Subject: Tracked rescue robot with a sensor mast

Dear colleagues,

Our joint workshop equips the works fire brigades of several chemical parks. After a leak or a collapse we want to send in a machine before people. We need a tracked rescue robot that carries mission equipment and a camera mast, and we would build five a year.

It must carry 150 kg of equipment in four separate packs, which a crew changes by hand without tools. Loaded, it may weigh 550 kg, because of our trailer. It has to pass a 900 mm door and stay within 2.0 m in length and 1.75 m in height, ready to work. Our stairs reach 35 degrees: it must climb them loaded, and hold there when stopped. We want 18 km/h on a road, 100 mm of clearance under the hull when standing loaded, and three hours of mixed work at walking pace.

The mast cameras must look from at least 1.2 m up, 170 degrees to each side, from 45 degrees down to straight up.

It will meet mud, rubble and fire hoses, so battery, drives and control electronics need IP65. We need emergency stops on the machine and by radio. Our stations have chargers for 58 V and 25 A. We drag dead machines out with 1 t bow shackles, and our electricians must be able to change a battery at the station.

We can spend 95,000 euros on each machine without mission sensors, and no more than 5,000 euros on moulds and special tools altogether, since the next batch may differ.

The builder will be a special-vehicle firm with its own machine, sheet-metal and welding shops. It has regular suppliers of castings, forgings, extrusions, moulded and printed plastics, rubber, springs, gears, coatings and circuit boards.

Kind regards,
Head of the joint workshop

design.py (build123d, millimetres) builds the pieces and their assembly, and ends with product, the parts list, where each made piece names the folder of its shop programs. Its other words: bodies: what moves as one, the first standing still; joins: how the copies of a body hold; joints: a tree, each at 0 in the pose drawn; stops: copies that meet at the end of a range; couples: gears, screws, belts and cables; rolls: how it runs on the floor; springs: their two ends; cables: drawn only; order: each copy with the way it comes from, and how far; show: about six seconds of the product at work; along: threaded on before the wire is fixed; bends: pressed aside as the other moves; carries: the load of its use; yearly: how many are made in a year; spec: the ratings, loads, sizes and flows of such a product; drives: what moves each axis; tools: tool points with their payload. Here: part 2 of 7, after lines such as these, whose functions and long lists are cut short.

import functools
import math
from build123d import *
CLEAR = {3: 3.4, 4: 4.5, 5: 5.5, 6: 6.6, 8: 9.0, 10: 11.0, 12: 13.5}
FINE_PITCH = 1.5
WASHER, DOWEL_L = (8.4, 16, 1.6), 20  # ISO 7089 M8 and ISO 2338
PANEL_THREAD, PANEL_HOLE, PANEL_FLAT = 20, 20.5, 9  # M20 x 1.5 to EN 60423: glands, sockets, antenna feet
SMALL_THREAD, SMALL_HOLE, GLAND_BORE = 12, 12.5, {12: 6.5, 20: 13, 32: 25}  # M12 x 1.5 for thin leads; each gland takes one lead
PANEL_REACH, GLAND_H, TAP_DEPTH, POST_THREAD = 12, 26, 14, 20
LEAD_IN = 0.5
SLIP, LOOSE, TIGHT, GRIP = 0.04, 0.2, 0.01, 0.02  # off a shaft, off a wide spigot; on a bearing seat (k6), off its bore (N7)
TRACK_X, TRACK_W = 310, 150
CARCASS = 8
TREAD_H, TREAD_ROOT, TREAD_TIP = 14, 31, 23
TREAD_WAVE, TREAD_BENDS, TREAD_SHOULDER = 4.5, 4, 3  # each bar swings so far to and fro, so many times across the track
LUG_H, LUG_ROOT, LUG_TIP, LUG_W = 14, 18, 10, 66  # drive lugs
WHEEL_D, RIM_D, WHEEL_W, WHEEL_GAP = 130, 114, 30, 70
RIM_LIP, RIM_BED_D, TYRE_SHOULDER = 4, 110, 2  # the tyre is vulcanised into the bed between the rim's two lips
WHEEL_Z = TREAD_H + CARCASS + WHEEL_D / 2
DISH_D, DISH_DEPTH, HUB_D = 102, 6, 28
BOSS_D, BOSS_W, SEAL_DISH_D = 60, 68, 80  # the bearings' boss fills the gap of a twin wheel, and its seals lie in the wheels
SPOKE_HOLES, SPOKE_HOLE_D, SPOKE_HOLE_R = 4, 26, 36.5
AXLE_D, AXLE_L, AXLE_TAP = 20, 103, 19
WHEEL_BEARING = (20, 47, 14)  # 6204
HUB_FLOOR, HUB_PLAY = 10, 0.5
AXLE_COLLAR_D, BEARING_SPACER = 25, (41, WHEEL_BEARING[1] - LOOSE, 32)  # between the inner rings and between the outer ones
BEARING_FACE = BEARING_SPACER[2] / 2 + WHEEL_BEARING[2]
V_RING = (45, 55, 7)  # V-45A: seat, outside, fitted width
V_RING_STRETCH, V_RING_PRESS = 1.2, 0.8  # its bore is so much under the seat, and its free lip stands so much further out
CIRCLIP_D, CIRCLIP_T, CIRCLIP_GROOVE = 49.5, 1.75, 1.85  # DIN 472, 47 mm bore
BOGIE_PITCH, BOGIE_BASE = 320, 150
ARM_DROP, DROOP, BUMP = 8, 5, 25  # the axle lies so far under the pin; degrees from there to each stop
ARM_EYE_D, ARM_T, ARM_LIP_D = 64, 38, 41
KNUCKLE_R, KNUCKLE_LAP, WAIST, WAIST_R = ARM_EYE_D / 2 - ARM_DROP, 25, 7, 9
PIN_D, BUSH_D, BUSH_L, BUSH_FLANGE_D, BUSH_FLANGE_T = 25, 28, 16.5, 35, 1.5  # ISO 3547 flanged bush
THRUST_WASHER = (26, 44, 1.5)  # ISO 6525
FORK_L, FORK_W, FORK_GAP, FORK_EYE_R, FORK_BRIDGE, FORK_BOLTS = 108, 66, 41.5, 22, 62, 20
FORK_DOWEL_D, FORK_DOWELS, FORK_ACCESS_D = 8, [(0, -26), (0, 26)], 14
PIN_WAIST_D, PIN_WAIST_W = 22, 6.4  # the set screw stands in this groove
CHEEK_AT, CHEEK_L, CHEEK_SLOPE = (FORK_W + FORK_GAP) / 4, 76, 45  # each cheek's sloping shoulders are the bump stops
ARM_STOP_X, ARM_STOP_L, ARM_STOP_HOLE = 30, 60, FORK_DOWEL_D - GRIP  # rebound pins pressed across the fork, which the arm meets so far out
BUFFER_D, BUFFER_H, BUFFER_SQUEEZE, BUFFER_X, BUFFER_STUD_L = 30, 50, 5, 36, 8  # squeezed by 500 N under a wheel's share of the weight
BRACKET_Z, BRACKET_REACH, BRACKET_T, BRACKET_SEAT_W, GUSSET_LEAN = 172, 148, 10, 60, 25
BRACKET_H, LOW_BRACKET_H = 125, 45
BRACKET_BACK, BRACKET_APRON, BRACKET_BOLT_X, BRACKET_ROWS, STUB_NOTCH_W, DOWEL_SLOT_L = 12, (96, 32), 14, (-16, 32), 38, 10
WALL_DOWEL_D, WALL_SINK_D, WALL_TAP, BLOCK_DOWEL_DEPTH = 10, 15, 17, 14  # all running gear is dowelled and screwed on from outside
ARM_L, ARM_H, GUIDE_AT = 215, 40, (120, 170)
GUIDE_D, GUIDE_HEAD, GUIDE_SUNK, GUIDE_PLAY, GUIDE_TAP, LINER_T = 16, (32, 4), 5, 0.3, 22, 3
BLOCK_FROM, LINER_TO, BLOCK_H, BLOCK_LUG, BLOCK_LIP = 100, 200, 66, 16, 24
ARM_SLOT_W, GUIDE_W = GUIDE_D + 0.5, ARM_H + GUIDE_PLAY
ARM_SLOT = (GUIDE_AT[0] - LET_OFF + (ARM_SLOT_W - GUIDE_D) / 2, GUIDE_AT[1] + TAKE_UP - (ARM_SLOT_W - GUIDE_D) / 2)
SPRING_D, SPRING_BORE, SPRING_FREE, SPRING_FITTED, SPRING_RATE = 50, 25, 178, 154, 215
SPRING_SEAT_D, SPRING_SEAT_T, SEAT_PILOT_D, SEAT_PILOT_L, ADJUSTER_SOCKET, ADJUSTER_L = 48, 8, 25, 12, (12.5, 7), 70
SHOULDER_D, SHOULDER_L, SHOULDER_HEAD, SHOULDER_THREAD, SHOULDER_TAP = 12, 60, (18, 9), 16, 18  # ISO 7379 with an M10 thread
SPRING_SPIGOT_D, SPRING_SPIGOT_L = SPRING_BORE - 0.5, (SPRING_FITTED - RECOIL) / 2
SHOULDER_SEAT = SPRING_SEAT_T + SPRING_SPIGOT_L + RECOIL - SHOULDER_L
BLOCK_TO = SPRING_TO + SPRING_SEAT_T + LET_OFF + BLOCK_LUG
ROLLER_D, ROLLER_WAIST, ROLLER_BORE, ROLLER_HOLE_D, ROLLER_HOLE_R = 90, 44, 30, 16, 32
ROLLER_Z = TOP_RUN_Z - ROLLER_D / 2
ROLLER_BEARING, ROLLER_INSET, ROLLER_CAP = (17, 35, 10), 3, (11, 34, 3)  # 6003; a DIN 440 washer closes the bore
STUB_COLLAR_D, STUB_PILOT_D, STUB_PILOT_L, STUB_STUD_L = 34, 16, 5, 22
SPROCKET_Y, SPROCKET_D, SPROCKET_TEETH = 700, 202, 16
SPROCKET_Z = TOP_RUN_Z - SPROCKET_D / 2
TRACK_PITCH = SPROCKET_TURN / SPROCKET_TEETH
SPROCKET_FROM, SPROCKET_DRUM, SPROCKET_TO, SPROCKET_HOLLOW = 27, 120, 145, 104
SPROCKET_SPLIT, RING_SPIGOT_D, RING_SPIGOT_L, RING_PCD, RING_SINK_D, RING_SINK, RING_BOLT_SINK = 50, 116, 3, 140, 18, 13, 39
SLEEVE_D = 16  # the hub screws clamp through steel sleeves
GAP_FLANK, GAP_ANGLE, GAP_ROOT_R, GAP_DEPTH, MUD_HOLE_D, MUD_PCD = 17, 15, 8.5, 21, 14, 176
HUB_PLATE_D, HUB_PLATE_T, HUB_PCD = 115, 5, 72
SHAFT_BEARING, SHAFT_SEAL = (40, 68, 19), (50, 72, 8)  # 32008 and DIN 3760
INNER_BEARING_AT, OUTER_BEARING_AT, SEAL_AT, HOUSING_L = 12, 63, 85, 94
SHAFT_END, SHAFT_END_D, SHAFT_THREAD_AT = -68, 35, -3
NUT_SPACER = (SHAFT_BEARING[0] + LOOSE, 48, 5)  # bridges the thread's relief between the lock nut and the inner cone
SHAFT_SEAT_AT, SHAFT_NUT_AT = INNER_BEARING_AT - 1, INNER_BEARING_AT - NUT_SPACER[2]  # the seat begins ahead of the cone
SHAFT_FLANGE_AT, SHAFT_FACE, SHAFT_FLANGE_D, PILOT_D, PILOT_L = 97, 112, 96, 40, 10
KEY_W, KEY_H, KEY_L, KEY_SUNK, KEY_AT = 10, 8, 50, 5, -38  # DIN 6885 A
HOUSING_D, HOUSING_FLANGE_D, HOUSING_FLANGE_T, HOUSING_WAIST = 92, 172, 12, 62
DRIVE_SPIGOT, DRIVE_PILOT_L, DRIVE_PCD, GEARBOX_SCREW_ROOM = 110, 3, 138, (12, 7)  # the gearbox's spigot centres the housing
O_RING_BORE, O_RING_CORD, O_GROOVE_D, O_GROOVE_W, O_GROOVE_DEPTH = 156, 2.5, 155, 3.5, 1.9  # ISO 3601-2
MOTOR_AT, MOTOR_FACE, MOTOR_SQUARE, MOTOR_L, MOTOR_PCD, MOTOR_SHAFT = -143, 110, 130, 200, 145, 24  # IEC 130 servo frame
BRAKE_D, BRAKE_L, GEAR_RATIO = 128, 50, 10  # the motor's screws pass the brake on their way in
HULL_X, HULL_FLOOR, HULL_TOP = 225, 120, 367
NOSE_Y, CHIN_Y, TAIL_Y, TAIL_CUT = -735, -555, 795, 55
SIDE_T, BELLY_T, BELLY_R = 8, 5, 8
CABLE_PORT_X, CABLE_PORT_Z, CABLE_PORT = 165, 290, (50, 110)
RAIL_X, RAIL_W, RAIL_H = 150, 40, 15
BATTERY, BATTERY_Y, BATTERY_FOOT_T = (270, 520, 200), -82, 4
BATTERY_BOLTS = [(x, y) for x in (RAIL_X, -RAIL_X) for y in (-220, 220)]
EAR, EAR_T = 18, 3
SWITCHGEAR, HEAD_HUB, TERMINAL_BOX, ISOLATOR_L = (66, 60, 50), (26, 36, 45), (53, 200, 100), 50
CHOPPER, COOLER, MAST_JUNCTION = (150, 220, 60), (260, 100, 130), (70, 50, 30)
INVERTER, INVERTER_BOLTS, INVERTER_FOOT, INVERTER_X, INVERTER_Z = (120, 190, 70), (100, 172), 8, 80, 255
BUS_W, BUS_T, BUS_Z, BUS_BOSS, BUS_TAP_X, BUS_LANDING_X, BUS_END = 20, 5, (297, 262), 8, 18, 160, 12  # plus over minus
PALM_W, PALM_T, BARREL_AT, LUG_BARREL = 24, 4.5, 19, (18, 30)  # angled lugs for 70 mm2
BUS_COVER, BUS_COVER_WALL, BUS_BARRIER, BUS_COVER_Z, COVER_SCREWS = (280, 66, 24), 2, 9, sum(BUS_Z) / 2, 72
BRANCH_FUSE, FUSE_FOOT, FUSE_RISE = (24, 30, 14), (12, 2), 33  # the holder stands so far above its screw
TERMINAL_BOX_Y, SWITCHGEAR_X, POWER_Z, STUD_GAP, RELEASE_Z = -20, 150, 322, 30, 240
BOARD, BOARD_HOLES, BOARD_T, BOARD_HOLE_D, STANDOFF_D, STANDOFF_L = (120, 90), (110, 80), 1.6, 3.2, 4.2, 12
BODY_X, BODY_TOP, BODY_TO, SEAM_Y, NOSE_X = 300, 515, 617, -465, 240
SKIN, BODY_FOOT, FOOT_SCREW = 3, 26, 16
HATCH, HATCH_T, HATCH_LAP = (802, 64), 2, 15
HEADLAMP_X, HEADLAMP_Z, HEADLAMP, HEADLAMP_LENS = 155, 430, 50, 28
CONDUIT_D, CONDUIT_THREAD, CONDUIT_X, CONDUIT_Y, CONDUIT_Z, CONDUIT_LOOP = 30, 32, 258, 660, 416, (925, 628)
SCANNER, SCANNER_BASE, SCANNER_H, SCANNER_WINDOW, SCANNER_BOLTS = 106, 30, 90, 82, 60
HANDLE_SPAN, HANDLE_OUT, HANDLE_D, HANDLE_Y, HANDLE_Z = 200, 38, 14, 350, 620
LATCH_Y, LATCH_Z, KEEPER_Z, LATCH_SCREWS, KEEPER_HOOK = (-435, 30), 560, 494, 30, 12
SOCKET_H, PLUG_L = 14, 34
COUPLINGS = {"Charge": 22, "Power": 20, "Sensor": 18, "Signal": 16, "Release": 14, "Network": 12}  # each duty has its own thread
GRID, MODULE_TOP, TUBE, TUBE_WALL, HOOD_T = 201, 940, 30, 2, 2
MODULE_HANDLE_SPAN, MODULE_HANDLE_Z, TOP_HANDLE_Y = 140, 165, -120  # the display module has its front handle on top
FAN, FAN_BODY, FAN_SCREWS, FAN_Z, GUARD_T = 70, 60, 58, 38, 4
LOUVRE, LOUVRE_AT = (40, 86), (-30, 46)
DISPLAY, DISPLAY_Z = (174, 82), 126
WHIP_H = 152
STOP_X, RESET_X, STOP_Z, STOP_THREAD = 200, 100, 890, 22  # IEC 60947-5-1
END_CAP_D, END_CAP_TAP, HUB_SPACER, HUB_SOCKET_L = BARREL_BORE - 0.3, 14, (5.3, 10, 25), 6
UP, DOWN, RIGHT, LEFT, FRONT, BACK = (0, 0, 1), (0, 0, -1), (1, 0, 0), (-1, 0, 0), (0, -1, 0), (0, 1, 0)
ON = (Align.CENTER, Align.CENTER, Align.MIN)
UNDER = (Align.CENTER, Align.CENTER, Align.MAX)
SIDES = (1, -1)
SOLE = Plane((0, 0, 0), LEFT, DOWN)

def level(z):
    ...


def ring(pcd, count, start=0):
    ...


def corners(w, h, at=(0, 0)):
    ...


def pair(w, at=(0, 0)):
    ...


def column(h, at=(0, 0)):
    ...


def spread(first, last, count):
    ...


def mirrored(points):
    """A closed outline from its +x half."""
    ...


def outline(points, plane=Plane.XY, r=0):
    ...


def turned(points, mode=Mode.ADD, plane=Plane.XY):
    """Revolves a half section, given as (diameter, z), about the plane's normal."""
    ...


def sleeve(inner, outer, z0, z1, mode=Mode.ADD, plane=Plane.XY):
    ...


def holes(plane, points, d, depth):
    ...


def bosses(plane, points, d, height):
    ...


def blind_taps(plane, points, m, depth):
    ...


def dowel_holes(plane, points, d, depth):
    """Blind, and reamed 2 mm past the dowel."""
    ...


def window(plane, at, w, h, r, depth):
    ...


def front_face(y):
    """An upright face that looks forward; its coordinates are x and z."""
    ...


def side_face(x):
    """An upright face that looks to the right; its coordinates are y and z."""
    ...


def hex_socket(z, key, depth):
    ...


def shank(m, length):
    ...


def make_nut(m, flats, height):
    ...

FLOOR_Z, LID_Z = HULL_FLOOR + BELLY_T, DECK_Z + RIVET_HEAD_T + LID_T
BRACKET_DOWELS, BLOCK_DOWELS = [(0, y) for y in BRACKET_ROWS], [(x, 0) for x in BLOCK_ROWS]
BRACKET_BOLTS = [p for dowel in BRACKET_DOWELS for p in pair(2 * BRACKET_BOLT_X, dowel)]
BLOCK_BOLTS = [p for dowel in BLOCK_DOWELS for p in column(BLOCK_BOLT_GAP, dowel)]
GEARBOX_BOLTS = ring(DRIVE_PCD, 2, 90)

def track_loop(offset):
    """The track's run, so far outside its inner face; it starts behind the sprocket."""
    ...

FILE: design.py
def tread_plan(y, width, span):
    """A wavy bar in plan, y outside the cords."""
    swings = [TREAD_WAVE * math.sin(k * math.pi / 2) for k in range(2 * TREAD_BENDS + 1)]
    with BuildSketch(front_face(y)) as plan:
        with BuildLine():
            flanks = [Spline(*[(x + s * width / 2, z) for x, z in zip(swings, spread(-span / 2, span / 2, len(swings)))]) for s in SIDES]
            for end in (0, 1):
                Line(flanks[0] @ end, flanks[1] @ end)
        make_face()
    return plan.sketch


def make_track():
    """Drawn flat: x along the robot, y up."""
    cords = track_loop(CARCASS / 2)
    count = round(cords.length / TRACK_PITCH)
    first = cords.param_at_point((SPROCKET_Y + (SPROCKET_D + CARCASS) / 2, SPROCKET_Z, 0))
    stations = []
    for k in range(count):
        at, along = cords.position_at((first + k / count) % 1), cords.tangent_at((first + k / count) % 1)
        outward = Vector(UP).cross(along).dot(at - Vector(0, SPROCKET_Z)) > 0
        stations.append(Plane(at, along if outward else -along, UP))
    skin = CARCASS / 2
    lug = mirrored([(LUG_TIP / 2, -skin - LUG_H), (LUG_ROOT / 2, 1 - skin)])
    with BuildPart(mode=Mode.PRIVATE) as bar:
        loft([tread_plan(0, TREAD_ROOT, TRACK_W - 1), tread_plan(skin + TREAD_H, TREAD_TIP, TRACK_W - 2 * TREAD_SHOULDER)], ruled=True)
    with BuildPart() as track:
        extrude(Face(track_loop(CARCASS), [track_loop(0)]), TRACK_W / 2, both=True)
        with Locations(*stations):
            add(bar.part)
        extrude([outline(lug, at).face() for at in stations], LUG_W / 2, both=True)
        split(bisect_by=Plane.ZX)  # the floor flattens the bars that roll onto it
    return track.part


def make_road_wheel():
    """Half of a twin wheel; z counts from the middle of the track."""
    hub, inner, outer, c = BEARING_FACE, WHEEL_GAP / 2, WHEEL_GAP / 2 + WHEEL_W, LEAD_IN
    floor, seat = AXLE_L / 2 + HUB_PLAY, V_RING[0]
    with BuildPart() as wheel:
        turned([(AXLE_D, hub + c), (AXLE_D + 2 * c, hub), (HUB_D, hub), (HUB_D, inner), (RIM_D, inner), (RIM_D, outer),
                (CLEAR[10], outer), (CLEAR[10], floor), (AXLE_D, floor)])
        sleeve(RIM_BED_D, RIM_D, inner + RIM_LIP, outer - RIM_LIP, Mode.SUBTRACT)
        sleeve(seat, SEAL_DISH_D, inner, BOSS_W / 2 + V_RING[2], Mode.SUBTRACT)
        sleeve(HUB_D, DISH_D, outer - DISH_DEPTH, outer, Mode.SUBTRACT)
        holes(level(outer), [(0, 0)], HUB_D, outer - floor - HUB_FLOOR)
        holes(level(outer), ring(2 * SPOKE_HOLE_R, SPOKE_HOLES), SPOKE_HOLE_D, WHEEL_W + c)
    return wheel.part


def make_tyre():
    with BuildPart() as tyre:
        sleeve(RIM_D, WHEEL_D, -WHEEL_W / 2, WHEEL_W / 2)
        chamfer(tyre.edges().filter_by(GeomType.CIRCLE).group_by(SortBy.RADIUS)[-1], TYRE_SHOULDER)
        sleeve(RIM_BED_D, RIM_D, RIM_LIP - WHEEL_W / 2, WHEEL_W / 2 - RIM_LIP)
    return tyre.part


def make_wheel_axle():
    collar, end, c = BEARING_SPACER[2] / 2, AXLE_L / 2, 1
    half = [(AXLE_COLLAR_D, collar), (AXLE_D + TIGHT, collar), (AXLE_D + TIGHT, BEARING_FACE - 1), (AXLE_D - SLIP, BEARING_FACE),
            (AXLE_D - SLIP, end - c), (AXLE_D - SLIP - 2 * c, end), (0, end)]
    with BuildPart() as axle:
        turned([*[(d, -z) for d, z in reversed(half)], *half])
        for face in (level(end), Plane((0, 0, -end), z_dir=DOWN)):
            blind_taps(face, [(0, 0)], 10, AXLE_TAP)
    return axle.part


def make_bearing_spacer():
    bore, d, length = BEARING_SPACER
    with BuildPart() as spacer:
        Cylinder(d / 2, length, align=ON)
        chamfer(spacer.edges().filter_by(GeomType.CIRCLE), LEAD_IN)
        Hole(bore / 2)
    return spacer.part


def make_v_ring():
    """Stretched onto the wheel's hub; its lip runs on z = 0 and flings mud off."""
    seat, outer, width = V_RING
    bore, lip = seat - V_RING_STRETCH, -V_RING_PRESS
    with BuildPart() as seal:
        turned([(bore, 2.5), (outer - 2, lip), (outer, lip), (seat + 3, 3), (outer, 3), (outer - 2, width), (bore, width)])
    return seal.part


def make_circlip():
    with BuildPart() as clip:
        with BuildSketch():
            Circle(CIRCLIP_D / 2)
            Circle(ARM_LIP_D / 2, mode=Mode.SUBTRACT)
            with Locations((0, CIRCLIP_D / 2)):
                Rectangle(12, 14, mode=Mode.SUBTRACT)
        extrude(amount=CIRCLIP_T)
    return clip.part


def wheel_seat(x, y=0):
    """A boss for two wheel bearings and their spacer, between a lip and a circlip."""
    d, w, top = WHEEL_BEARING[1], BEARING_FACE, BOSS_W / 2
    bosses(level(-top), [(x, y)], BOSS_D, BOSS_W)
    turned([(0, -top), (ARM_LIP_D, -top), (ARM_LIP_D, -w), (d, -w), (d, w), (CIRCLIP_D, w), (CIRCLIP_D, w + CIRCLIP_GROOVE),
            (d, w + CIRCLIP_GROOVE), (d, top - LEAD_IN), (d + 2 * LEAD_IN, top), (0, top)], Mode.SUBTRACT, Plane((x, y, 0)))


AXLE_AT = (BOGIE_BASE / 2, -ARM_DROP)


def make_swing_arm():
    """Two lap each other on the bogie's pin (z). The spring stands on its back; its waist meets the rebound stop, its boss the bump stop."""
    with BuildPart() as arm:
        with BuildSketch() as plan:
            Circle(KNUCKLE_R)
            with Locations(AXLE_AT):
                Circle(ARM_EYE_D / 2)
            with Locations((0, -WAIST)):
                Rectangle(AXLE_AT[0], WAIST + KNUCKLE_R, align=Align.MIN)
            fillet(plan.vertices().filter_by(lambda v: abs(v.Y + WAIST) < 0.01), WAIST_R)
        extrude(amount=ARM_T / 2, both=True)
        with Locations((KNUCKLE_LAP, 0, THRUST_WASHER[2] / 2)):
            Box(ARM_EYE_D, ARM_EYE_D, ARM_T, align=(Align.MAX, Align.CENTER, Align.MAX), mode=Mode.SUBTRACT)
        wheel_seat(*AXLE_AT)
        with Locations(level(ARM_T / 2)):
            CounterSinkHole(BUSH_D / 2, BUSH_D / 2 + LEAD_IN, counter_sink_angle=90)
    return arm.part


def make_bush():
    with BuildPart() as bush:
        turned([(PIN_D + SLIP, BUSH_FLANGE_T - BUSH_L), (BUSH_D, BUSH_FLANGE_T - BUSH_L), (BUSH_D, 0), (BUSH_FLANGE_D, 0),
                (BUSH_FLANGE_D, BUSH_FLANGE_T), (PIN_D + SLIP, BUSH_FLANGE_T)])
    return bush.part


def make_bogie_pin():
    with BuildPart() as pin:
        Cylinder((PIN_D - SLIP) / 2, FORK_W)
        chamfer(pin.edges().filter_by(GeomType.CIRCLE), 1)
        sleeve(PIN_WAIST_D, PIN_D, CHEEK_AT - PIN_WAIST_W / 2, CHEEK_AT + PIN_WAIST_W / 2, Mode.SUBTRACT)
    return pin.part


def make_buffer():
    with BuildPart() as buffer:
        turned([*shank(8, BUFFER_STUD_L), (BUFFER_D, 0), (BUFFER_D, BUFFER_H - 3), (BUFFER_D - 6, BUFFER_H), (0, BUFFER_H)])
    return buffer.part


FORK_TOP = BRACKET_Z - WHEEL_Z - ARM_DROP
BUFFER_SEAT = KNUCKLE_R + BUFFER_H - BUFFER_SQUEEZE
REBOUND_AT = Vector(ARM_STOP_X, -WAIST - FORK_DOWEL_D / 2).rotate(Axis.Z, -DROOP)
BUMP_AT = Vector(AXLE_AT).rotate(Axis.Z, BUMP) + Vector(0, BOSS_D / 2).rotate(Axis.Z, CHEEK_SLOPE)  # where the arm's boss lands on the cheeks
ARM_STOPS = [(s * REBOUND_AT.X, REBOUND_AT.Y) for s in SIDES]


def make_bogie_fork():
    """Holds the arms' pin (z) and their two rebound pins; a spring stands in the open bay at each end, with room to bulge under the bridge."""
    top, cheek = Plane((0, FORK_TOP, 0), RIGHT, BACK), level(FORK_W / 2)
    shoulder = [(x, BUMP_AT.Y + (x - BUMP_AT.X) * math.tan(math.radians(CHEEK_SLOPE))) for x in (CHEEK_L / 2, FORK_L / 2)]
    with BuildPart() as fork:
        with BuildSketch() as side:
            Polygon(*mirrored([(CHEEK_L / 2, -FORK_EYE_R), *shoulder, (FORK_L / 2, FORK_TOP)]), align=None)
            fillet(side.vertices().group_by(Axis.Y)[1], 20)
            fillet(side.vertices().group_by(Axis.Y)[0], 8)
        extrude(amount=FORK_W / 2, both=True)
        with Locations((0, FORK_BRIDGE, 0)):
            Box(FORK_L, FORK_BRIDGE + FORK_EYE_R, FORK_GAP, align=(Align.CENTER, Align.MAX, Align.CENTER), mode=Mode.SUBTRACT)
        with BuildSketch(front_face(BUFFER_SEAT)), Locations(*pair(2 * BUFFER_X + FORK_L)):
            SlotCenterToCenter(FORK_L, FORK_GAP)
        extrude(amount=BUFFER_SEAT - FORK_BRIDGE, mode=Mode.SUBTRACT)
        with Locations(cheek):
            CounterSinkHole(PIN_D / 2, PIN_D / 2 + LEAD_IN, counter_sink_angle=90)
        holes(cheek, ARM_STOPS, ARM_STOP_HOLE, FORK_W)
        holes(top, pair(2 * BUFFER_X), 8, FORK_TOP - BUFFER_SEAT)
        holes(top, column(FORK_BOLTS), 10, FORK_TOP - FORK_BRIDGE)
        dowel_holes(top, [(x, -z) for x, z in FORK_DOWELS], FORK_DOWEL_D, DOWEL_L / 2)
        holes(cheek, [(x, FORK_TOP + y) for x, y in BRACKET_BOLTS[:2]], FORK_ACCESS_D, FORK_W)  # for the bracket's lower screws
        holes(Plane((0, -FORK_EYE_R, 0), RIGHT, FRONT), [(0, CHEEK_AT)], 6, FORK_EYE_R)
    return fork.part


def make_bracket_back(height=BRACKET_H):
    """The wall plate of a welded console: x along the robot, y up from the fork's seat. A tall one is notched for a return roller's stub."""
    face, stub, (w, apron) = level(BRACKET_BACK), ROLLER_Z - BRACKET_Z, BRACKET_APRON
    flare = (height - BRACKET_T) * math.tan(math.radians(GUSSET_LEAN))
    with BuildPart() as back:
        with BuildSketch() as plate:
            Polygon(*mirrored([(w / 2, -apron), (w / 2, BRACKET_T), (w / 2 + flare, height)]), align=None)
            fillet(plate.vertices(), 5)
            if height > stub:
                SlotCenterPoint((0, height), (0, stub), STUB_NOTCH_W, mode=Mode.SUBTRACT)
        extrude(amount=BRACKET_BACK)
        holes(face, BRACKET_BOLTS, CLEAR[8], BRACKET_BACK)
        holes(face, BRACKET_DOWELS, WALL_DOWEL_D, BRACKET_BACK)
    return back.part


def make_low_back():
    """The first bogie's console stays under the tensioner."""
    return make_bracket_back(LOW_BRACKET_H)


def make_bracket_seat():
    """The fork hangs under it, located by one dowel in a hole and one in a slot; x along the robot, -y outward from the hull."""
    top, middle = level(BRACKET_T), HULL_X - TRACK_X
    hole, slot = [(x, middle - z) for x, z in FORK_DOWELS]
    with BuildPart() as seat:
        extrude(outline(mirrored([(BRACKET_SEAT_W / 2, -BRACKET_REACH), (BRACKET_SEAT_W / 2, -BRACKET_BACK)])), BRACKET_T)
        holes(top, column(FORK_BOLTS, (0, middle)), CLEAR[10], BRACKET_T)
        holes(top, [hole], FORK_DOWEL_D, BRACKET_T)
        with BuildSketch(top), Locations(slot):
            SlotOverall(DOWEL_SLOT_L, FORK_DOWEL_D + 2 * LOOSE, rotation=90)
        extrude(amount=-BRACKET_T, mode=Mode.SUBTRACT)
    return seat.part


def make_bracket_gusset(height=BRACKET_H):
    """Drawn flat: x outward from the hull, y up its slope. It leans out from the seat's upper edge, which leaves an open corner for the weld."""
    slope = (height - BRACKET_T) / math.cos(math.radians(GUSSET_LEAN))
    with BuildPart() as gusset:
        extrude(outline([(BRACKET_BACK, 0), (BRACKET_REACH, 0), (BRACKET_REACH, BRACKET_T / 2), (BRACKET_BACK, slope)]), BRACKET_T)
    return gusset.part


def make_low_gusset():
    return make_bracket_gusset(LOW_BRACKET_H)


ARM_SCREW_AT = (ARM_L - SEAT_PILOT_L / 2, 0)


def make_idler_arm():
    first, last = ARM_SLOT
    with BuildPart() as arm:
        with BuildSketch() as plan:
            Circle(ARM_EYE_D / 2)
            Rectangle(ARM_L, ARM_H, align=(Align.MIN, Align.CENTER))
            fillet(plan.vertices().filter_by(lambda v: 0 < v.X < ARM_EYE_D / 2), 20)
            with Locations(((first + last) / 2, 0)):
                SlotCenterToCenter(last - first, ARM_SLOT_W, mode=Mode.SUBTRACT)
        extrude(amount=ARM_T / 2, both=True)
        wheel_seat(0)
        holes(side_face(ARM_L), [(0, 0)], SEAT_PILOT_D, SEAT_PILOT_L + 1)
        holes(level(ARM_T / 2), [ARM_SCREW_AT], 6, ARM_T / 2)
    return arm.part


BLOCK_SEAT, BLOCK_TOP = TRACK_X - HULL_X - ARM_T / 2 - LINER_T, TRACK_X - HULL_X + 16
SPRING_BED = TRACK_X - HULL_X - SPRING_D / 2 - 3
GUIDE_L = GUIDE_SUNK + LINER_T + ARM_T + GUIDE_PLAY


def make_tensioner_block():
    """Guides the idler arm and backs its spring; x counts from the idler's axis, z from the hull."""
    lug, seat, guides = BLOCK_TO - BLOCK_LUG, level(BLOCK_SEAT), [(x, 0) for x in GUIDE_AT]
    with BuildPart() as block:
        extrude(outline([(BLOCK_FROM, 0), (BLOCK_TO, 0), (BLOCK_TO, BLOCK_TOP), (lug, BLOCK_TOP), (lug, SPRING_BED),
                         (LINER_TO, SPRING_BED), (LINER_TO, BLOCK_SEAT + BLOCK_LIP), (BLOCK_FROM, BLOCK_SEAT + BLOCK_LIP)], Plane.XZ),
                BLOCK_H / 2, both=True)
        with Locations(((BLOCK_FROM + LINER_TO) / 2, 0, BLOCK_SEAT)):
            Box(LINER_TO - BLOCK_FROM, GUIDE_W + 2 * LINER_T, BLOCK_LIP, align=ON, mode=Mode.SUBTRACT)
        holes(seat, guides, GUIDE_D, GUIDE_SUNK)
        blind_taps(seat.offset(-GUIDE_SUNK), guides, 10, GUIDE_TAP)
        holes(seat, BLOCK_BOLTS, CLEAR[8], BLOCK_SEAT)
        holes(seat, BLOCK_BOLTS, WALL_SINK_D, BLOCK_SEAT - BRACKET_BACK)
        dowel_holes(Plane((0, 0, 0), RIGHT, DOWN), BLOCK_DOWELS, WALL_DOWEL_D, BLOCK_DOWEL_DEPTH)
        holes(side_face(BLOCK_TO), [(0, TRACK_X - HULL_X)], 12, BLOCK_LUG)
    return block.part


def make_guide_liner():
    """The channel that the idler arm slides in; z counts from the block's seat."""
    with BuildPart() as liner:
        with Locations(((BLOCK_FROM + LINER_TO) / 2, 0)):
            Box(LINER_TO - BLOCK_FROM, GUIDE_W + 2 * LINER_T - LOOSE, BLOCK_LIP, align=ON)
            with Locations((0, 0, LINER_T)):
                Box(LINER_TO - BLOCK_FROM, GUIDE_W, BLOCK_LIP, align=ON, mode=Mode.SUBTRACT)
        holes(level(LINER_T), [(x, 0) for x in GUIDE_AT], GUIDE_D, LINER_T)
    return liner.part


def make_guide_sleeve():
    """Stands in the arm's slot as its stop; its head keeps the arm in the liner without clamping it."""
    d, (head, t), c = GUIDE_D - SLIP, GUIDE_HEAD, LEAD_IN
    with BuildPart() as guide:
        turned([(CLEAR[10], 0), (d - 2 * c, 0), (d, c), (d, GUIDE_L), (head, GUIDE_L), (head, GUIDE_L + t), (CLEAR[10], GUIDE_L + t)])
    return guide.part


def spring_spigot():
    """The outside of a seat: its flange, and the spigot that guides the spring and meets the other seat's at full recoil."""
    top = SPRING_SEAT_T + SPRING_SPIGOT_L
    return [(SPRING_SEAT_D, 0), (SPRING_SEAT_D, SPRING_SEAT_T), (SPRING_SPIGOT_D, SPRING_SEAT_T), (SPRING_SPIGOT_D, top - 1), (SPRING_SPIGOT_D - 2, top), (0, top)]

def make_spring_seat():
    """Plugs into the arm's end; the shoulder screw slides in it, and its head holds the spring's preload."""
    pilot = SEAT_PILOT_D - SLIP
    with BuildPart() as seat:
        turned([(0, -SEAT_PILOT_L), (pilot - 2, -SEAT_PILOT_L), (pilot, 1 - SEAT_PILOT_L), (pilot, 0), *spring_spigot()])
        sleeve(0, SHOULDER_D + LOOSE, 0, SPRING_SEAT_T + SPRING_SPIGOT_L, Mode.SUBTRACT)
        sleeve(0, SHOULDER_HEAD[0] + 1, -SEAT_PILOT_L, SHOULDER_SEAT, Mode.SUBTRACT)
    return seat.part


def make_spring_plunger():
    """The spring's rear seat; its socket takes the adjuster's tip."""
    with BuildPart() as plunger:
        turned([(0, 0), *spring_spigot()])
        holes(SOLE, [(0, 0)], *ADJUSTER_SOCKET)
        blind_taps(level(SPRING_SEAT_T + SPRING_SPIGOT_L), [(0, 0)], 10, SHOULDER_TAP)
    return plunger.part


def make_shoulder_screw():
    head, height = SHOULDER_HEAD
    with BuildPart() as screw:
        turned([*shank(10, SHOULDER_L + SHOULDER_THREAD), (head, 0), (head, height), (0, height)])
        Cylinder(SHOULDER_D / 2, SHOULDER_L, align=UNDER)
        hex_socket(height, SHOULDER_D / 2, 5)
    return screw.part


ROLLER_END = WHEEL_GAP / 2 + WHEEL_W


def make_return_roller():
    seat, c = ROLLER_END - ROLLER_INSET - ROLLER_BEARING[2], LEAD_IN
    half = [(ROLLER_WAIST, WHEEL_GAP / 2), (ROLLER_D, WHEEL_GAP / 2), (ROLLER_D, ROLLER_END - 2), (ROLLER_D - 4, ROLLER_END),
            (ROLLER_BEARING[1] + 2 * c, ROLLER_END), (ROLLER_BEARING[1] - GRIP, ROLLER_END - c), (ROLLER_BEARING[1] - GRIP, seat), (ROLLER_BORE, seat)]
    with BuildPart() as roller:
        turned([*[(d, -z) for d, z in reversed(half)], *half])
        holes(level(ROLLER_END), ring(2 * ROLLER_HOLE_R, SPOKE_HOLES), ROLLER_HOLE_D, 2 * ROLLER_END)
    return roller.part


STUB_SHOULDER, STUB_RELIEF_D = TRACK_X - HULL_X - ROLLER_END + ROLLER_INSET, 7.7  # DIN 76 relief behind the M10 thread
STUB_END = TRACK_X - HULL_X + ROLLER_END - ROLLER_INSET + HUB_PLAY


def make_roller_stub():
    """Driven into its post by its end screw; the collar runs in the roller's bore as a labyrinth."""
    d, shoulder, pilot, collar, c = ROLLER_BEARING[0], 22, STUB_PILOT_D - SLIP, STUB_SHOULDER - 1, LEAD_IN
    with BuildPart() as stub:
        turned([(0, -STUB_STUD_L), (8, -STUB_STUD_L), (10, 1 - STUB_STUD_L), (10, -SIDE_T), (STUB_RELIEF_D, -SIDE_T), (STUB_RELIEF_D, -STUB_PILOT_L),
                (pilot - 2 * c, -STUB_PILOT_L), (pilot, c - STUB_PILOT_L), (pilot, 0), (STUB_COLLAR_D, 0), (STUB_COLLAR_D, collar), (shoulder, collar),
                (shoulder, STUB_SHOULDER), (d, STUB_SHOULDER), (d, STUB_END - c), (d - 2 * c, STUB_END), (0, STUB_END)])
        blind_taps(level(STUB_END), [(0, 0)], 10, AXLE_TAP)
    return stub.part


# ---------------------------------------------------------------- track drives

def tooth_gap():
    r = SPROCKET_D / 2
    with BuildSketch() as gap:
        with BuildLine():
            root = CenterArc((r - GAP_DEPTH + GAP_ROOT_R, 0), GAP_ROOT_R, 90 + GAP_ANGLE, 180 - 2 * GAP_ANGLE)
            Polyline(root @ 1, root @ 1 + (root % 1) * GAP_FLANK, root @ 0 - (root % 0) * GAP_FLANK, root @ 0)
        make_face()
    return gap.sketch


RING_BOLTS, MUD_HOLES = ring(RING_PCD, 4, 180 / SPROCKET_TEETH), ring(MUD_PCD, SPROCKET_TEETH)


def make_sprocket():
    """Hub and lug pockets in one piece; the lugs press mud out through a hole at each end of a pocket."""
    recess, c, gap = SPROCKET_SPLIT + RING_SPIGOT_L + 0.5, 1, tooth_gap()
    with BuildPart() as sprocket:
        turned([(RING_SPIGOT_D, SPROCKET_SPLIT), (SPROCKET_D, SPROCKET_SPLIT), (SPROCKET_D, SPROCKET_TO - 3), (SPROCKET_D - 6, SPROCKET_TO),
                (PILOT_D, SPROCKET_TO), (PILOT_D, SHAFT_FACE + c), (PILOT_D + 2 * c, SHAFT_FACE), (SPROCKET_HOLLOW, SHAFT_FACE),
                (SPROCKET_HOLLOW, recess), (RING_SPIGOT_D, recess)])
        with BuildSketch(level(SPROCKET_SPLIT)), PolarLocations(0, SPROCKET_TEETH):
            add(gap)
        extrude(amount=SPROCKET_DRUM - SPROCKET_SPLIT, dir=UP, mode=Mode.SUBTRACT)
        holes(level(SPROCKET_TO), MUD_HOLES, MUD_HOLE_D, SPROCKET_TO - SPROCKET_DRUM)
        holes(level(SPROCKET_TO), ring(HUB_PCD, 6), SLEEVE_D, SPROCKET_TO - SHAFT_FACE)
        holes(level(SPROCKET_TO), RING_BOLTS, CLEAR[8], SPROCKET_TO - SPROCKET_SPLIT)
        holes(level(SPROCKET_TO), RING_BOLTS, RING_SINK_D, RING_BOLT_SINK)
    return sprocket.part


def make_sprocket_ring():
    """Carries the track's inner edge and guides its lugs; it takes no torque."""
    spigot, top = RING_SPIGOT_D - LOOSE, SPROCKET_SPLIT + RING_SPIGOT_L
    with BuildPart() as guide:
        turned([(SPROCKET_HOLLOW, SPROCKET_FROM), (SPROCKET_D - 6, SPROCKET_FROM), (SPROCKET_D, SPROCKET_FROM + 3), (SPROCKET_D, SPROCKET_SPLIT),
                (spigot, SPROCKET_SPLIT), (spigot, top - 1), (spigot - 2, top), (SPROCKET_HOLLOW, top)])
        holes(level(SPROCKET_SPLIT), MUD_HOLES, MUD_HOLE_D, SPROCKET_SPLIT - SPROCKET_FROM)
        holes(level(SPROCKET_SPLIT), RING_BOLTS, CLEAR[8], SPROCKET_SPLIT - SPROCKET_FROM)
        holes(level(SPROCKET_FROM + RING_SINK), RING_BOLTS, RING_SINK_D, RING_SINK)
    return guide.part


def make_hub_sleeve():
    with BuildPart() as spacer:
        Cylinder((SLEEVE_D - SLIP) / 2, SPROCKET_TO - SHAFT_FACE, align=ON)
        chamfer(spacer.edges().sort_by(Axis.Z)[-1], LEAD_IN)
        Hole(CLEAR[10] / 2)
    return spacer.part


def make_hub_plate():
    with BuildPart() as plate:
        Cylinder(HUB_PLATE_D / 2, HUB_PLATE_T, align=ON)
        holes(level(HUB_PLATE_T), ring(HUB_PCD, 6), CLEAR[10], HUB_PLATE_T)
    return plate.part


SHAFT_RELIEF = (37.5, SHAFT_SEAT_AT - 2 * FINE_PITCH, SHAFT_SEAT_AT)  # behind the M40 x 1.5 thread: diameter, from, to
SEAL_LAND_AT = OUTER_BEARING_AT + SHAFT_BEARING[2] + 1.5  # behind the lead-in for the seal's lips


def make_sprocket_shaft():
    """The seal's land is induction hardened and plunge ground, free of lead (DIN 3760); the cones' seat is ground to k6."""
    seat, end, pilot, shoulder = SHAFT_BEARING[0], SHAFT_END_D - SLIP, PILOT_D - SLIP, OUTER_BEARING_AT + SHAFT_BEARING[2]
    relief, relief_from, relief_to = SHAFT_RELIEF
    with BuildPart() as shaft:
        turned([(0, SHAFT_END), (end - 2, SHAFT_END), (end, SHAFT_END + 1), (end, SHAFT_THREAD_AT), (seat - 2, SHAFT_THREAD_AT),
                (seat, SHAFT_THREAD_AT + 1), (seat, relief_from), (relief, relief_from), (relief, relief_to),
                (seat + TIGHT - 2 * LEAD_IN, relief_to), (seat + TIGHT, relief_to + LEAD_IN),
                (seat + TIGHT, shoulder), (SHAFT_SEAL[0] - 1, shoulder), (SHAFT_SEAL[0], SEAL_LAND_AT), (SHAFT_SEAL[0], SHAFT_FLANGE_AT),
                (SHAFT_FLANGE_D, SHAFT_FLANGE_AT), (SHAFT_FLANGE_D, SHAFT_FACE), (pilot, SHAFT_FACE), (pilot, SHAFT_FACE + PILOT_L - 1),
                (pilot - 2, SHAFT_FACE + PILOT_L), (0, SHAFT_FACE + PILOT_L)])
        holes(level(SHAFT_FACE), ring(HUB_PCD, 6), 10, SHAFT_FACE - SHAFT_FLANGE_AT)
        with BuildSketch(Plane((0, SHAFT_END_D / 2 - KEY_SUNK, KEY_AT), UP, BACK)):
            SlotOverall(KEY_L, KEY_W)
        extrude(amount=KEY_H, mode=Mode.SUBTRACT)
    return shaft.part


def make_nut_spacer():
    bore, d, length = NUT_SPACER
    with BuildPart() as spacer:
        Cylinder(d / 2, length, align=ON)
        chamfer(spacer.edges().filter_by(GeomType.CIRCLE), LEAD_IN)
        Hole(bore / 2)
    return spacer.part


def make_key():
    with BuildPart() as key:
        with BuildSketch():
            SlotOverall(KEY_L, KEY_W)
        extrude(amount=KEY_H)
    return key.part


def make_bearing_housing():
    seat, seal, c = SHAFT_BEARING[1] - GRIP, SHAFT_SEAL[1], LEAD_IN
    recess, inner = DRIVE_PILOT_L + 0.5, INNER_BEARING_AT + SHAFT_BEARING[2]
    with BuildPart() as housing:
        turned([(seat + 2 * c, recess), (DRIVE_SPIGOT, recess), (DRIVE_SPIGOT, c), (DRIVE_SPIGOT + 2 * c, 0), (HOUSING_FLANGE_D, 0),
                (HOUSING_FLANGE_D, HOUSING_FLANGE_T), (HOUSING_D + 10, HOUSING_FLANGE_T), (HOUSING_D, HOUSING_FLANGE_T + 5),
                (HOUSING_D, HOUSING_L - 1), (HOUSING_D - 2, HOUSING_L), (seal + 2 * c, HOUSING_L), (seal, HOUSING_L - c), (seal, SEAL_AT),
                (seat + 2 * c, SEAL_AT), (seat, SEAL_AT - c), (seat, OUTER_BEARING_AT), (HOUSING_WAIST, OUTER_BEARING_AT),
                (HOUSING_WAIST, inner), (seat, inner), (seat, recess + c)])
        sleeve(O_GROOVE_D, O_GROOVE_D + 2 * O_GROOVE_W, 0, O_GROOVE_DEPTH, Mode.SUBTRACT)
        holes(level(HOUSING_FLANGE_T), ring(DRIVE_PCD, 6), CLEAR[10], HOUSING_FLANGE_T)
        holes(SOLE, GEARBOX_BOLTS, *GEARBOX_SCREW_ROOM)
    return housing.part


def make_o_ring(bore, cord):
    with BuildPart() as seal:
        Torus((bore + cord) / 2, cord / 2)
    return seal.part


GEAR_HUB_D, GEAR_HUB_L, COUPLING_D, COUPLING_L, MOTOR_PILOT = 60, 112, 44, 50, 110
CROWN_D, CROWN_T, CROWN_AT, CROWN_JOURNAL, PINION_D = 100, 16, -128, 62, 28
MOTOR_SEAT = Plane((-MOTOR_FACE, 0, MOTOR_AT), BACK, LEFT)


def make_gearbox():
    """A hypoid right-angle stage; z counts from the hull's outer face, the motor lies toward -x."""
    with BuildPart() as gearbox:
        turned([(0, -95), (125, -95), (125, -SIDE_T - 18), (156, -SIDE_T - 18), (156, -SIDE_T), (DRIVE_SPIGOT - SLIP, -SIDE_T),
                (DRIVE_SPIGOT - SLIP, DRIVE_PILOT_L - LEAD_IN), (DRIVE_SPIGOT - 1, DRIVE_PILOT_L), (70, DRIVE_PILOT_L), (70, -SIDE_T / 2),
                (0, -SIDE_T / 2)])
        extrude(outline(corners(112, 112), MOTOR_SEAT, r=14), -MOTOR_FACE - 56)
        extrude(outline(corners(MOTOR_SQUARE, MOTOR_SQUARE), MOTOR_SEAT, r=10), -22)
        holes(level(0), [(0, 0)], GEAR_HUB_D + 0.2, GEAR_HUB_L)
        holes(level(CROWN_AT + CROWN_T + 0.1), [(0, 0)], CROWN_D + 4, 2 * (CROWN_AT - MOTOR_AT) + CROWN_T)
        holes(level(CROWN_AT), [(0, 0)], SHAFT_END_D + 0.2, CROWN_JOURNAL + 0.1)
        holes(MOTOR_SEAT, [(0, 0)], MOTOR_PILOT, 4)
        holes(MOTOR_SEAT, [(0, 0)], COUPLING_D + 0.2, COUPLING_L + 8.1)
        holes(level(-SIDE_T), ring(DRIVE_PCD, 6), 10, 18)
        holes(level(-SIDE_T), GEARBOX_BOLTS, 6, 18)
        holes(MOTOR_SEAT, ring(MOTOR_PCD, 4, 45), 8, 18)
    return gearbox.part


def make_gearbox_output():
    with BuildPart() as hub:
        sleeve(SHAFT_END_D, GEAR_HUB_D, -GEAR_HUB_L, -SIDE_T / 2)
        sleeve(0, CROWN_D, CROWN_AT, CROWN_AT + CROWN_T)
        sleeve(0, SHAFT_END_D, CROWN_AT - CROWN_JOURNAL, CROWN_AT)
        with Locations((0, SHAFT_END_D / 2 - KEY_SUNK + KEY_H / 2)):
            Box(KEY_W, KEY_H + 0.6, GEAR_HUB_L, align=UNDER, mode=Mode.SUBTRACT)
    return hub.part


def motor_key(mode):
    with Locations((0, MOTOR_SHAFT / 2, -10)):
        Box(8, 6, COUPLING_L - 10, align=UNDER, mode=mode)


def make_gearbox_input():
    """Keyed sleeve and pinion; z counts from the motor's flange."""
    end = -COUPLING_L - 8
    with BuildPart() as pinion:
        turned([(MOTOR_SHAFT, -10), (COUPLING_D, -10), (COUPLING_D, end), (PINION_D, end), (PINION_D - 2, end - 24), (0, end - 24),
                (0, -COUPLING_L - 1), (MOTOR_SHAFT, -COUPLING_L - 1)])
        motor_key(Mode.SUBTRACT)
    return pinion.part


STATOR_D, ROTOR_D, STACK, MOTOR_PLUGS_AT, COOLANT_PORTS = 116, 70, (35, 165), 70, (30, 170)


def make_motor_housing():
    """A water jacket, with ports on both flanks; z runs from the flange to the tail."""
    with BuildPart() as housing:
        with BuildSketch() as frame:
            Rectangle(MOTOR_SQUARE, MOTOR_SQUARE)
            chamfer(frame.vertices(), 39)
        extrude(amount=MOTOR_L)
        extrude(outline(corners(MOTOR_SQUARE, MOTOR_SQUARE), r=10), 12)
        Cylinder((MOTOR_PILOT - SLIP) / 2, 3.5, align=UNDER)
        with Locations((MOTOR_SQUARE / 2, 0, MOTOR_PLUGS_AT)):
            Box(56, 60, 40, align=UNDER)  # power and feedback sockets
        bosses(front_face(MOTOR_SQUARE / 2 + 2), [(0, z) for z in COOLANT_PORTS], 18, MOTOR_SQUARE + 4)
        turned([(0, -4), (MOTOR_SHAFT + 0.1, -4), (MOTOR_SHAFT + 0.1, 20), (STATOR_D, 20), (STATOR_D, MOTOR_L - 20),
                (MOTOR_SHAFT + 0.1, MOTOR_L - 20), (MOTOR_SHAFT + 0.1, MOTOR_L), (0, MOTOR_L)], Mode.SUBTRACT)
        holes(level(12), ring(MOTOR_PCD, 4, 45), CLEAR[8], 12)
    return housing.part


def make_motor_stator():
    with BuildPart() as stator:
        sleeve(ROTOR_D + 1.5, STATOR_D, *STACK)
        sleeve(ROTOR_D + 8, STATOR_D - 10, STACK[0] - 12, STACK[1] + 12)  # winding heads
    return stator.part


def make_motor_rotor():
    """Shaft, magnet stack and the brake's disc."""
    with BuildPart() as rotor:
        sleeve(0, MOTOR_SHAFT, -COUPLING_L, MOTOR_L + BRAKE_L + 12)
        sleeve(0, MOTOR_SHAFT + 10, 20.1, MOTOR_L - 20.1)
        sleeve(0, ROTOR_D, *STACK)
        sleeve(0, BRAKE_D - 24, MOTOR_L + 0.3, MOTOR_L + 9)
        motor_key(Mode.ADD)
    return rotor.part


def make_motor_brake():
    with BuildPart() as brake:
        turned([(BRAKE_D - 20, 0), (BRAKE_D, 0), (BRAKE_D, BRAKE_L - 3), (BRAKE_D - 6, BRAKE_L), (MOTOR_SHAFT + 2, BRAKE_L), (MOTOR_SHAFT + 2, 9.3),
                (BRAKE_D - 20, 9.3)])
    return brake.part


def make_motor_encoder():
    with BuildPart() as encoder:
        turned([(MOTOR_SHAFT + 1, 0), (58, 0), (58, 26), (54, 28), (0, 28), (0, 13), (MOTOR_SHAFT + 1, 13)])
    return encoder.part


def make_shaft_nut():
    """KM8 to DIN 981; it bears on z = 0."""
    with BuildPart() as nut:
        turned([(SHAFT_BEARING[0], 0), (48, 0), (58, 2.5), (58, 9), (SHAFT_BEARING[0], 9)])
        with PolarLocations(29, 4):
            Box(5, 6, 9, align=ON, mode=Mode.SUBTRACT)
    return nut.part


# ---------------------------------------------------------------- bought electrics and fittings

def ears(size, at=(0, 0)):
    return pair(size[0] + EAR, at)


@functools.cache
def make_unit(size, fins=0):
    """An enclosed unit with two fixing lugs; its plugs are on top."""
    w, l, h = size
    with BuildPart() as unit:
        Box(w, l, h, align=ON)
        chamfer(unit.edges().filter_by(Axis.Z), 3)
        Box(w + 2 * EAR, l / 2, EAR_T, align=ON)
        holes(level(EAR_T), ears(size), CLEAR[5], EAR_T)
        if fins:
            with Locations((0, 0, h)), GridLocations(w / (fins + 1), 3 * l / 4, fins, 2):
                Box(w / (fins + 1) / 2, l / 4, h / 4, align=UNDER, mode=Mode.SUBTRACT)
    return unit.part


def make_head_hub():
    with BuildPart() as hub:
        add(make_unit(HEAD_HUB))
        Cylinder(6, HUB_SOCKET_L, align=UNDER)  # the feed's socket faces the end cap's bore
    return hub.part


def make_cooler():
    """Radiator, tank and pump; two fans blow toward +y."""
    w, l, h = COOLER
    with BuildPart() as cooler:
        add(make_unit(COOLER))
        for x, z in pair(w / 2 - 4, (0, h / 2)):
            sleeve(40, h - 14, -25, 0, Mode.SUBTRACT, Plane((x, l / 2, z), LEFT, BACK))
        with Locations(front_face(-l / 2)), Locations((0, h / 2 + 15)), GridLocations(0, 10, 1, 8):
            Box(w - 30, 6, 10, align=UNDER, mode=Mode.SUBTRACT)
    return cooler.part


def make_battery():
    w, l, h = BATTERY
    with BuildPart() as battery:
        extrude(outline(corners(w, l), r=10), h)
        Box(2 * RAIL_X + RAIL_W, l - 40, BATTERY_FOOT_T, align=ON)
        holes(level(BATTERY_FOOT_T), BATTERY_BOLTS, CLEAR[8], BATTERY_FOOT_T)
        with Locations((-w / 2, TERMINAL_BOX_Y - BATTERY_Y, CABLE_PORT_Z - FLOOR_Z - RAIL_H)):
            Box(2 * TERMINAL_BOX[0], *TERMINAL_BOX[1:])  # management board, poles and charge outlet
        with Locations(level(h)), Locations(*column(l - 120)):  # lifting straps
            Box(140, 25, 20, align=ON)
            Box(120, 25, 16, align=ON, mode=Mode.SUBTRACT)
    return battery.part


BUS_TERMINALS, COVER_THREAD = [(0, z - INVERTER_Z) for z in BUS_Z], pair(2 * INVERTER_X - COVER_SCREWS, (0, BUS_COVER_Z - INVERTER_Z))


def make_inverter():
    w, l, h = INVERTER
    with BuildPart() as inverter:
        extrude(outline(corners(w, l), r=6), INVERTER_FOOT)
        extrude(outline(corners(w, l - 2 * EAR), r=6), h)
        holes(level(INVERTER_FOOT), corners(*INVERTER_BOLTS), CLEAR[6], INVERTER_FOOT)
        bosses(level(h), BUS_TERMINALS, BUS_W, BUS_BOSS)
        holes(level(h + BUS_BOSS), BUS_TERMINALS, 8, TAP_DEPTH)
        holes(level(h), COVER_THREAD, 4, TAP_DEPTH)
    return inverter.part


def make_bus_bar():
    """Joins one pole of both controllers; its long end is the landing of the battery's lead."""
    with BuildPart() as bar:
        with Locations(((BUS_LANDING_X - INVERTER_X) / 2, 0)):
            Box(BUS_LANDING_X + INVERTER_X + 2 * BUS_END, BUS_W, BUS_T, align=ON)
        holes(level(BUS_T), [*pair(2 * INVERTER_X), (BUS_LANDING_X, 0)], CLEAR[8], BUS_T)
        holes(level(BUS_T), pair(2 * BUS_TAP_X), 5, BUS_T)
    return bar.part


def make_bus_cover():
    """A trough over each bar, with a barrier between them; the two landings stand out at opposite ends."""
    (l, w, h), t, row = BUS_COVER, BUS_COVER_WALL, BUS_Z[0] - BUS_COVER_Z
    trough = (w - BUS_BARRIER) / 2 - t
    with BuildPart() as cover:
        extrude(outline(corners(l, w), r=2), h)
        with Locations(*[(-s * t, s * (BUS_BARRIER + trough) / 2) for s in SIDES]):
            Box(l, trough, h - t, align=ON, mode=Mode.SUBTRACT)
        with Locations(*pair(2 * BUS_TAP_X, (0, w / 2))):  # for the fuses' feet
            Box(FUSE_FOOT[0] + 2, 3 * t, BUS_BOSS + BUS_T + FUSE_FOOT[1] + 1, align=ON, mode=Mode.SUBTRACT)
        for at in pair(2 * BUS_TAP_X, (0, 5 - 2 * row)):  # for the return leads
            window(level(h), at, 10, 2 * row, 4, h)
        holes(level(h), pair(COVER_SCREWS), CLEAR[4], h)
    return cover.part


def make_cable_lug():
    """Its palm lies on z = 0; the sleeved barrel stands square to it."""
    d, length = LUG_BARREL
    with BuildPart() as lug:
        with BuildSketch(), Locations((BARREL_AT / 2, 0)):
            SlotCenterToCenter(BARREL_AT, PALM_W)
        extrude(amount=PALM_T)
        bosses(level(0), [(BARREL_AT, 0)], d, length)
        holes(level(length), [(BARREL_AT, 0)], d - 3, length - 2 * PALM_T)
        holes(level(PALM_T), [(0, 0)], WASHER[0], PALM_T)
    return lug.part


def make_branch_fuse():
    """An insulated holder whose foot is screwed straight to the plus bar; its lead leaves the face at +z."""
    (w, l, h), (foot_w, foot_t) = BRANCH_FUSE, FUSE_FOOT
    with BuildPart() as holder:
        with BuildSketch(), Locations((0, FUSE_RISE / 2)):
            SlotCenterToCenter(FUSE_RISE, foot_w, rotation=90)
        extrude(amount=foot_t)
        extrude(outline(corners(w, l, (0, FUSE_RISE)), level(-BUS_T), r=3), h)
        holes(level(foot_t), [(0, 0)], CLEAR[5], foot_t)
    return holder.part


def make_control_board():
    with BuildPart() as board:
        Box(*BOARD, BOARD_T, align=ON)
        holes(level(BOARD_T), corners(*BOARD_HOLES), BOARD_HOLE_D, BOARD_T)
    return board.part


def make_outlet_board():
    return make_control_board()


def panel_thread(m=PANEL_THREAD):
    Cylinder(m / 2, PANEL_REACH, align=UNDER)


def make_panel_nut(m=PANEL_THREAD):
    return make_nut(m, m + 4, 4)


def make_gland(m=PANEL_THREAD):
    with BuildPart() as gland:
        extrude(outline(ring(1.4 * m, 6)), 6)
        turned([(0, 6), (1.2 * m, 6), (1.2 * m, GLAND_H - 4), (m, GLAND_H), (0, GLAND_H)])
        panel_thread(m)
        Hole(GLAND_BORE[m] / 2)
    return gland.part


def make_stopper(m):
    """A drain plug or a breather."""
    with BuildPart() as stopper:
        extrude(outline(ring(1.5 * m, 6)), 6)
        panel_thread(m)
    return stopper.part


def socket_shell(bore):
    extrude(outline(corners(38, 38), r=4), 3)
    Cylinder(14, SOCKET_H, align=ON)
    holes(level(SOCKET_H), [(0, 0)], bore, 10)


def make_socket(kind):
    with BuildPart() as socket:
        socket_shell(COUPLINGS[kind])
        panel_thread()
    return socket.part


def make_plug(kind, length=PLUG_L, d=30):
    with BuildPart() as plug:
        turned([(0, -8), (COUPLINGS[kind], -8), (COUPLINGS[kind], 0), (d, 0), (d, length / 2), (d - length / 3, length), (0, length)])
    return plug.part


def make_socket_cap(kind):
    return make_plug(kind, 12, 34)


def flatted(plane, points, play=0):
    """The section of a panel thread with the flat that clocks it, or of its hole."""
    with BuildSketch(plane) as section, Locations(*points):
        Circle(PANEL_THREAD / 2 + play)
        with Locations((0, PANEL_FLAT + play)):
            Rectangle(PANEL_THREAD, 5, align=(Align.CENTER, Align.MIN), mode=Mode.SUBTRACT)
    return section.sketch


def flatted_holes(plane, points, depth):
    extrude(flatted(plane, points, (PANEL_HOLE - PANEL_THREAD) / 2), -depth, mode=Mode.SUBTRACT)


def make_bay_socket():
    with BuildPart() as socket:
        socket_shell(PANEL_THREAD)
        extrude(flatted(Plane.XY, [(0, 0)]), -PANEL_REACH)
        window(level(SOCKET_H), (0, 10), 5, 5, 1, 10)  # keyway
    return socket.part


def make_module_plug():
    reach = TUBE - SOCKET_H - 0.5
    with BuildPart() as plug:
        turned([(0, 0), (28, 0), (28, reach), (18, reach), (18, reach + 8), (15, reach + 10), (0, reach + 10)])
        extrude(flatted(Plane.XY, [(0, 0)]), -PANEL_REACH)
        extrude(outline(corners(3, 3, (0, 10)), level(reach)), 7)  # key
    return plug.part


def make_stop_button():
    with BuildPart() as button:
        turned([(0, 0), (30, 0), (30, 8), (22, 10), (22, 20), (40, 22), (40, 30), (28, 36), (0, 37)])
        panel_thread(STOP_THREAD)
        Cylinder(9, 40, align=UNDER)
    return button.part


def make_push_button(d, height):
    with BuildPart() as button:
        turned([(0, 0), (30, 0), (30, 5), (18, 6), (18, height - 8), (d, height - 6), (d, height - 1), (d - 2, height), (0, height)])
        panel_thread(STOP_THREAD)
        Cylinder(8, 40, align=UNDER)
    return button.part


def make_isolator():
    """Fitted from behind the panel; the key stands in its threaded neck."""
    with BuildPart() as switch:
        extrude(outline(corners(64, 64), r=8), ISOLATOR_L)
        panel_thread(CONDUIT_THREAD)
        Box(26, 8, 34, align=UNDER)
    return switch.part


def make_fuse_holder():
    """Fitted from behind the panel; the cartridge comes out with the cap."""
    with BuildPart() as holder:
        extrude(outline(corners(64, 64), r=8), ISOLATOR_L)
        panel_thread(CONDUIT_THREAD)
        Cylinder(15, 36, align=UNDER)
    return holder.part


def make_headlamp():
    with BuildPart() as lamp:
        extrude(outline(corners(HEADLAMP, HEADLAMP), r=5), 14)
        panel_thread()
        holes(level(14), [(0, 0)], HEADLAMP_LENS, 4)
    return lamp.part


def make_lens(d, height):
    with BuildPart() as lens:
        Cylinder(d / 2, height, align=ON)
        fillet(lens.edges().sort_by(Axis.Z)[-1], min(d / 4, height / 2))
    return lens.part


def make_threaded_base(d, height):
    """The foot of the beacon, or the tube of the rod antenna."""
    with BuildPart() as base:
        Cylinder(d / 2, height, align=ON)
        Cylinder(16, min(height, 30), align=ON)
        panel_thread()
    return base.part


def make_barrel_camera(d):
    with BuildPart() as camera:
        turned([(0, 0), (d, 0), (d, 12), (d - 4, 12), (d - 10, 7), (0, 8)])
        panel_thread()
    return camera.part


def make_whip_antenna():
    with BuildPart() as whip:
        turned([(0, 0), (14, 0), (14, 30), (11, 40), (9, WHIP_H), (0, WHIP_H)])
        panel_thread(8)
    return whip.part


def make_scanner_body():
    with BuildPart() as body:
        extrude(outline(corners(SCANNER, SCANNER), r=16), SCANNER_BASE)
        chamfer(body.edges().group_by(Axis.Z)[-1], 8)
        holes(SOLE, corners(SCANNER_BOLTS, SCANNER_BOLTS), 5, TAP_DEPTH)
    return body.part


def make_scanner_window():
    with BuildPart() as glass:
        turned([(0, SCANNER_BASE), (SCANNER_WINDOW - 6, SCANNER_BASE), (SCANNER_WINDOW - 16, SCANNER_BASE + 12), (SCANNER_WINDOW - 6, SCANNER_H - 12),
                (SCANNER_WINDOW, SCANNER_H - 10), (SCANNER_WINDOW, SCANNER_H - 2), (SCANNER_WINDOW - 6, SCANNER_H), (0, SCANNER_H)])
    return glass.part


def make_handle(span=HANDLE_SPAN):
    with BuildPart() as handle:
        with BuildLine(Plane.XZ):
            FilletPolyline(*mirrored([(span / 2, 0), (span / 2, HANDLE_OUT)]), radius=20)
        with BuildSketch(), Locations((span / 2, 0)):
            Circle(HANDLE_D / 2)
        sweep()
        holes(SOLE, pair(span), 6, TAP_DEPTH)
    return handle.part


def make_module_handle():
    return make_handle(MODULE_HANDLE_SPAN)


def make_latch():
    """A toggle latch, y up; its bail hooks under the keeper."""
    drop = LATCH_Z - KEEPER_Z + KEEPER_HOOK / 2
    with BuildPart() as latch:
        Box(LATCH_SCREWS + 12, 24, 2, align=ON)
        extrude(outline([(-12, 2), (12, 2), (38, 8), (38, 11), (4, 16), (-12, 14)], side_face(0)), 8, both=True)
        with BuildSketch(level(5)), Locations((0, -drop / 2)):
            Rectangle(18, drop + 6)
            Rectangle(12, drop, mode=Mode.SUBTRACT)
        extrude(amount=3)
        holes(level(2), pair(LATCH_SCREWS), CLEAR[4], 2)
    return latch.part


def make_keeper():
    with BuildPart() as keeper:
        Box(LATCH_SCREWS + 12, 18, 2, align=ON)
        Box(11, KEEPER_HOOK, 13, align=ON)
        holes(level(2), pair(LATCH_SCREWS), CLEAR[4], 2)
    return keeper.part


def make_fan():
    with BuildPart() as fan:
        extrude(outline(corners(FAN, FAN), r=3), GUARD_T)
        Cylinder(FAN_BODY / 2, 22, align=UNDER)
        sleeve(26, FAN_BODY - 4, -22, 0, Mode.SUBTRACT)
        with GridLocations(0, 8, 1, 6):
            Box(FAN_SCREWS - 12, 4, GUARD_T, align=ON, mode=Mode.SUBTRACT)
        holes(level(GUARD_T), corners(FAN_SCREWS, FAN_SCREWS), CLEAR[3], GUARD_T)
    return fan.part


def louvre_screws(at=(0, 0)):
    return [(at[0], at[1] + s * (LOUVRE[1] / 2 - 5)) for s in SIDES]


def make_louvre():
    with BuildPart() as louvre:
        extrude(outline(corners(*LOUVRE), r=3), GUARD_T)
        with GridLocations(0, 8, 1, 7):
            Box(LOUVRE[0] - 14, 4, GUARD_T, align=ON, mode=Mode.SUBTRACT)
        holes(level(GUARD_T), louvre_screws(), CLEAR[3], GUARD_T)
    return louvre.part


def display_screws(at=(0, 0)):
    return corners(DISPLAY[0] - 10, DISPLAY[1] - 10, at)


def make_display():
    with BuildPart() as display:
        extrude(outline(corners(*DISPLAY), r=3), GUARD_T)
        extrude(outline(corners(DISPLAY[0] - 26, DISPLAY[1] - 20), r=3), -16)
        window(level(GUARD_T), (0, 0), DISPLAY[0] - 24, DISPLAY[1] - 14, 1, 1)
        holes(level(GUARD_T), display_screws(), CLEAR[3], GUARD_T)
    return display.part


# ---------------------------------------------------------------- upper body

def hatch_screws():
    w, h = HATCH[0] - HATCH_LAP, HATCH[1] - HATCH_LAP
    return [(x, s * h / 2) for s in SIDES for x in spread(-w / 2, w / 2, 3)]


def nose_screws():
    return [(s * (NOSE_X + FOOT_SCREW + (BODY_X - NOSE_X) * f), NOSE_Y + (SEAM_Y - NOSE_Y) * f) for s in SIDES for f in (0.15, 0.85)]
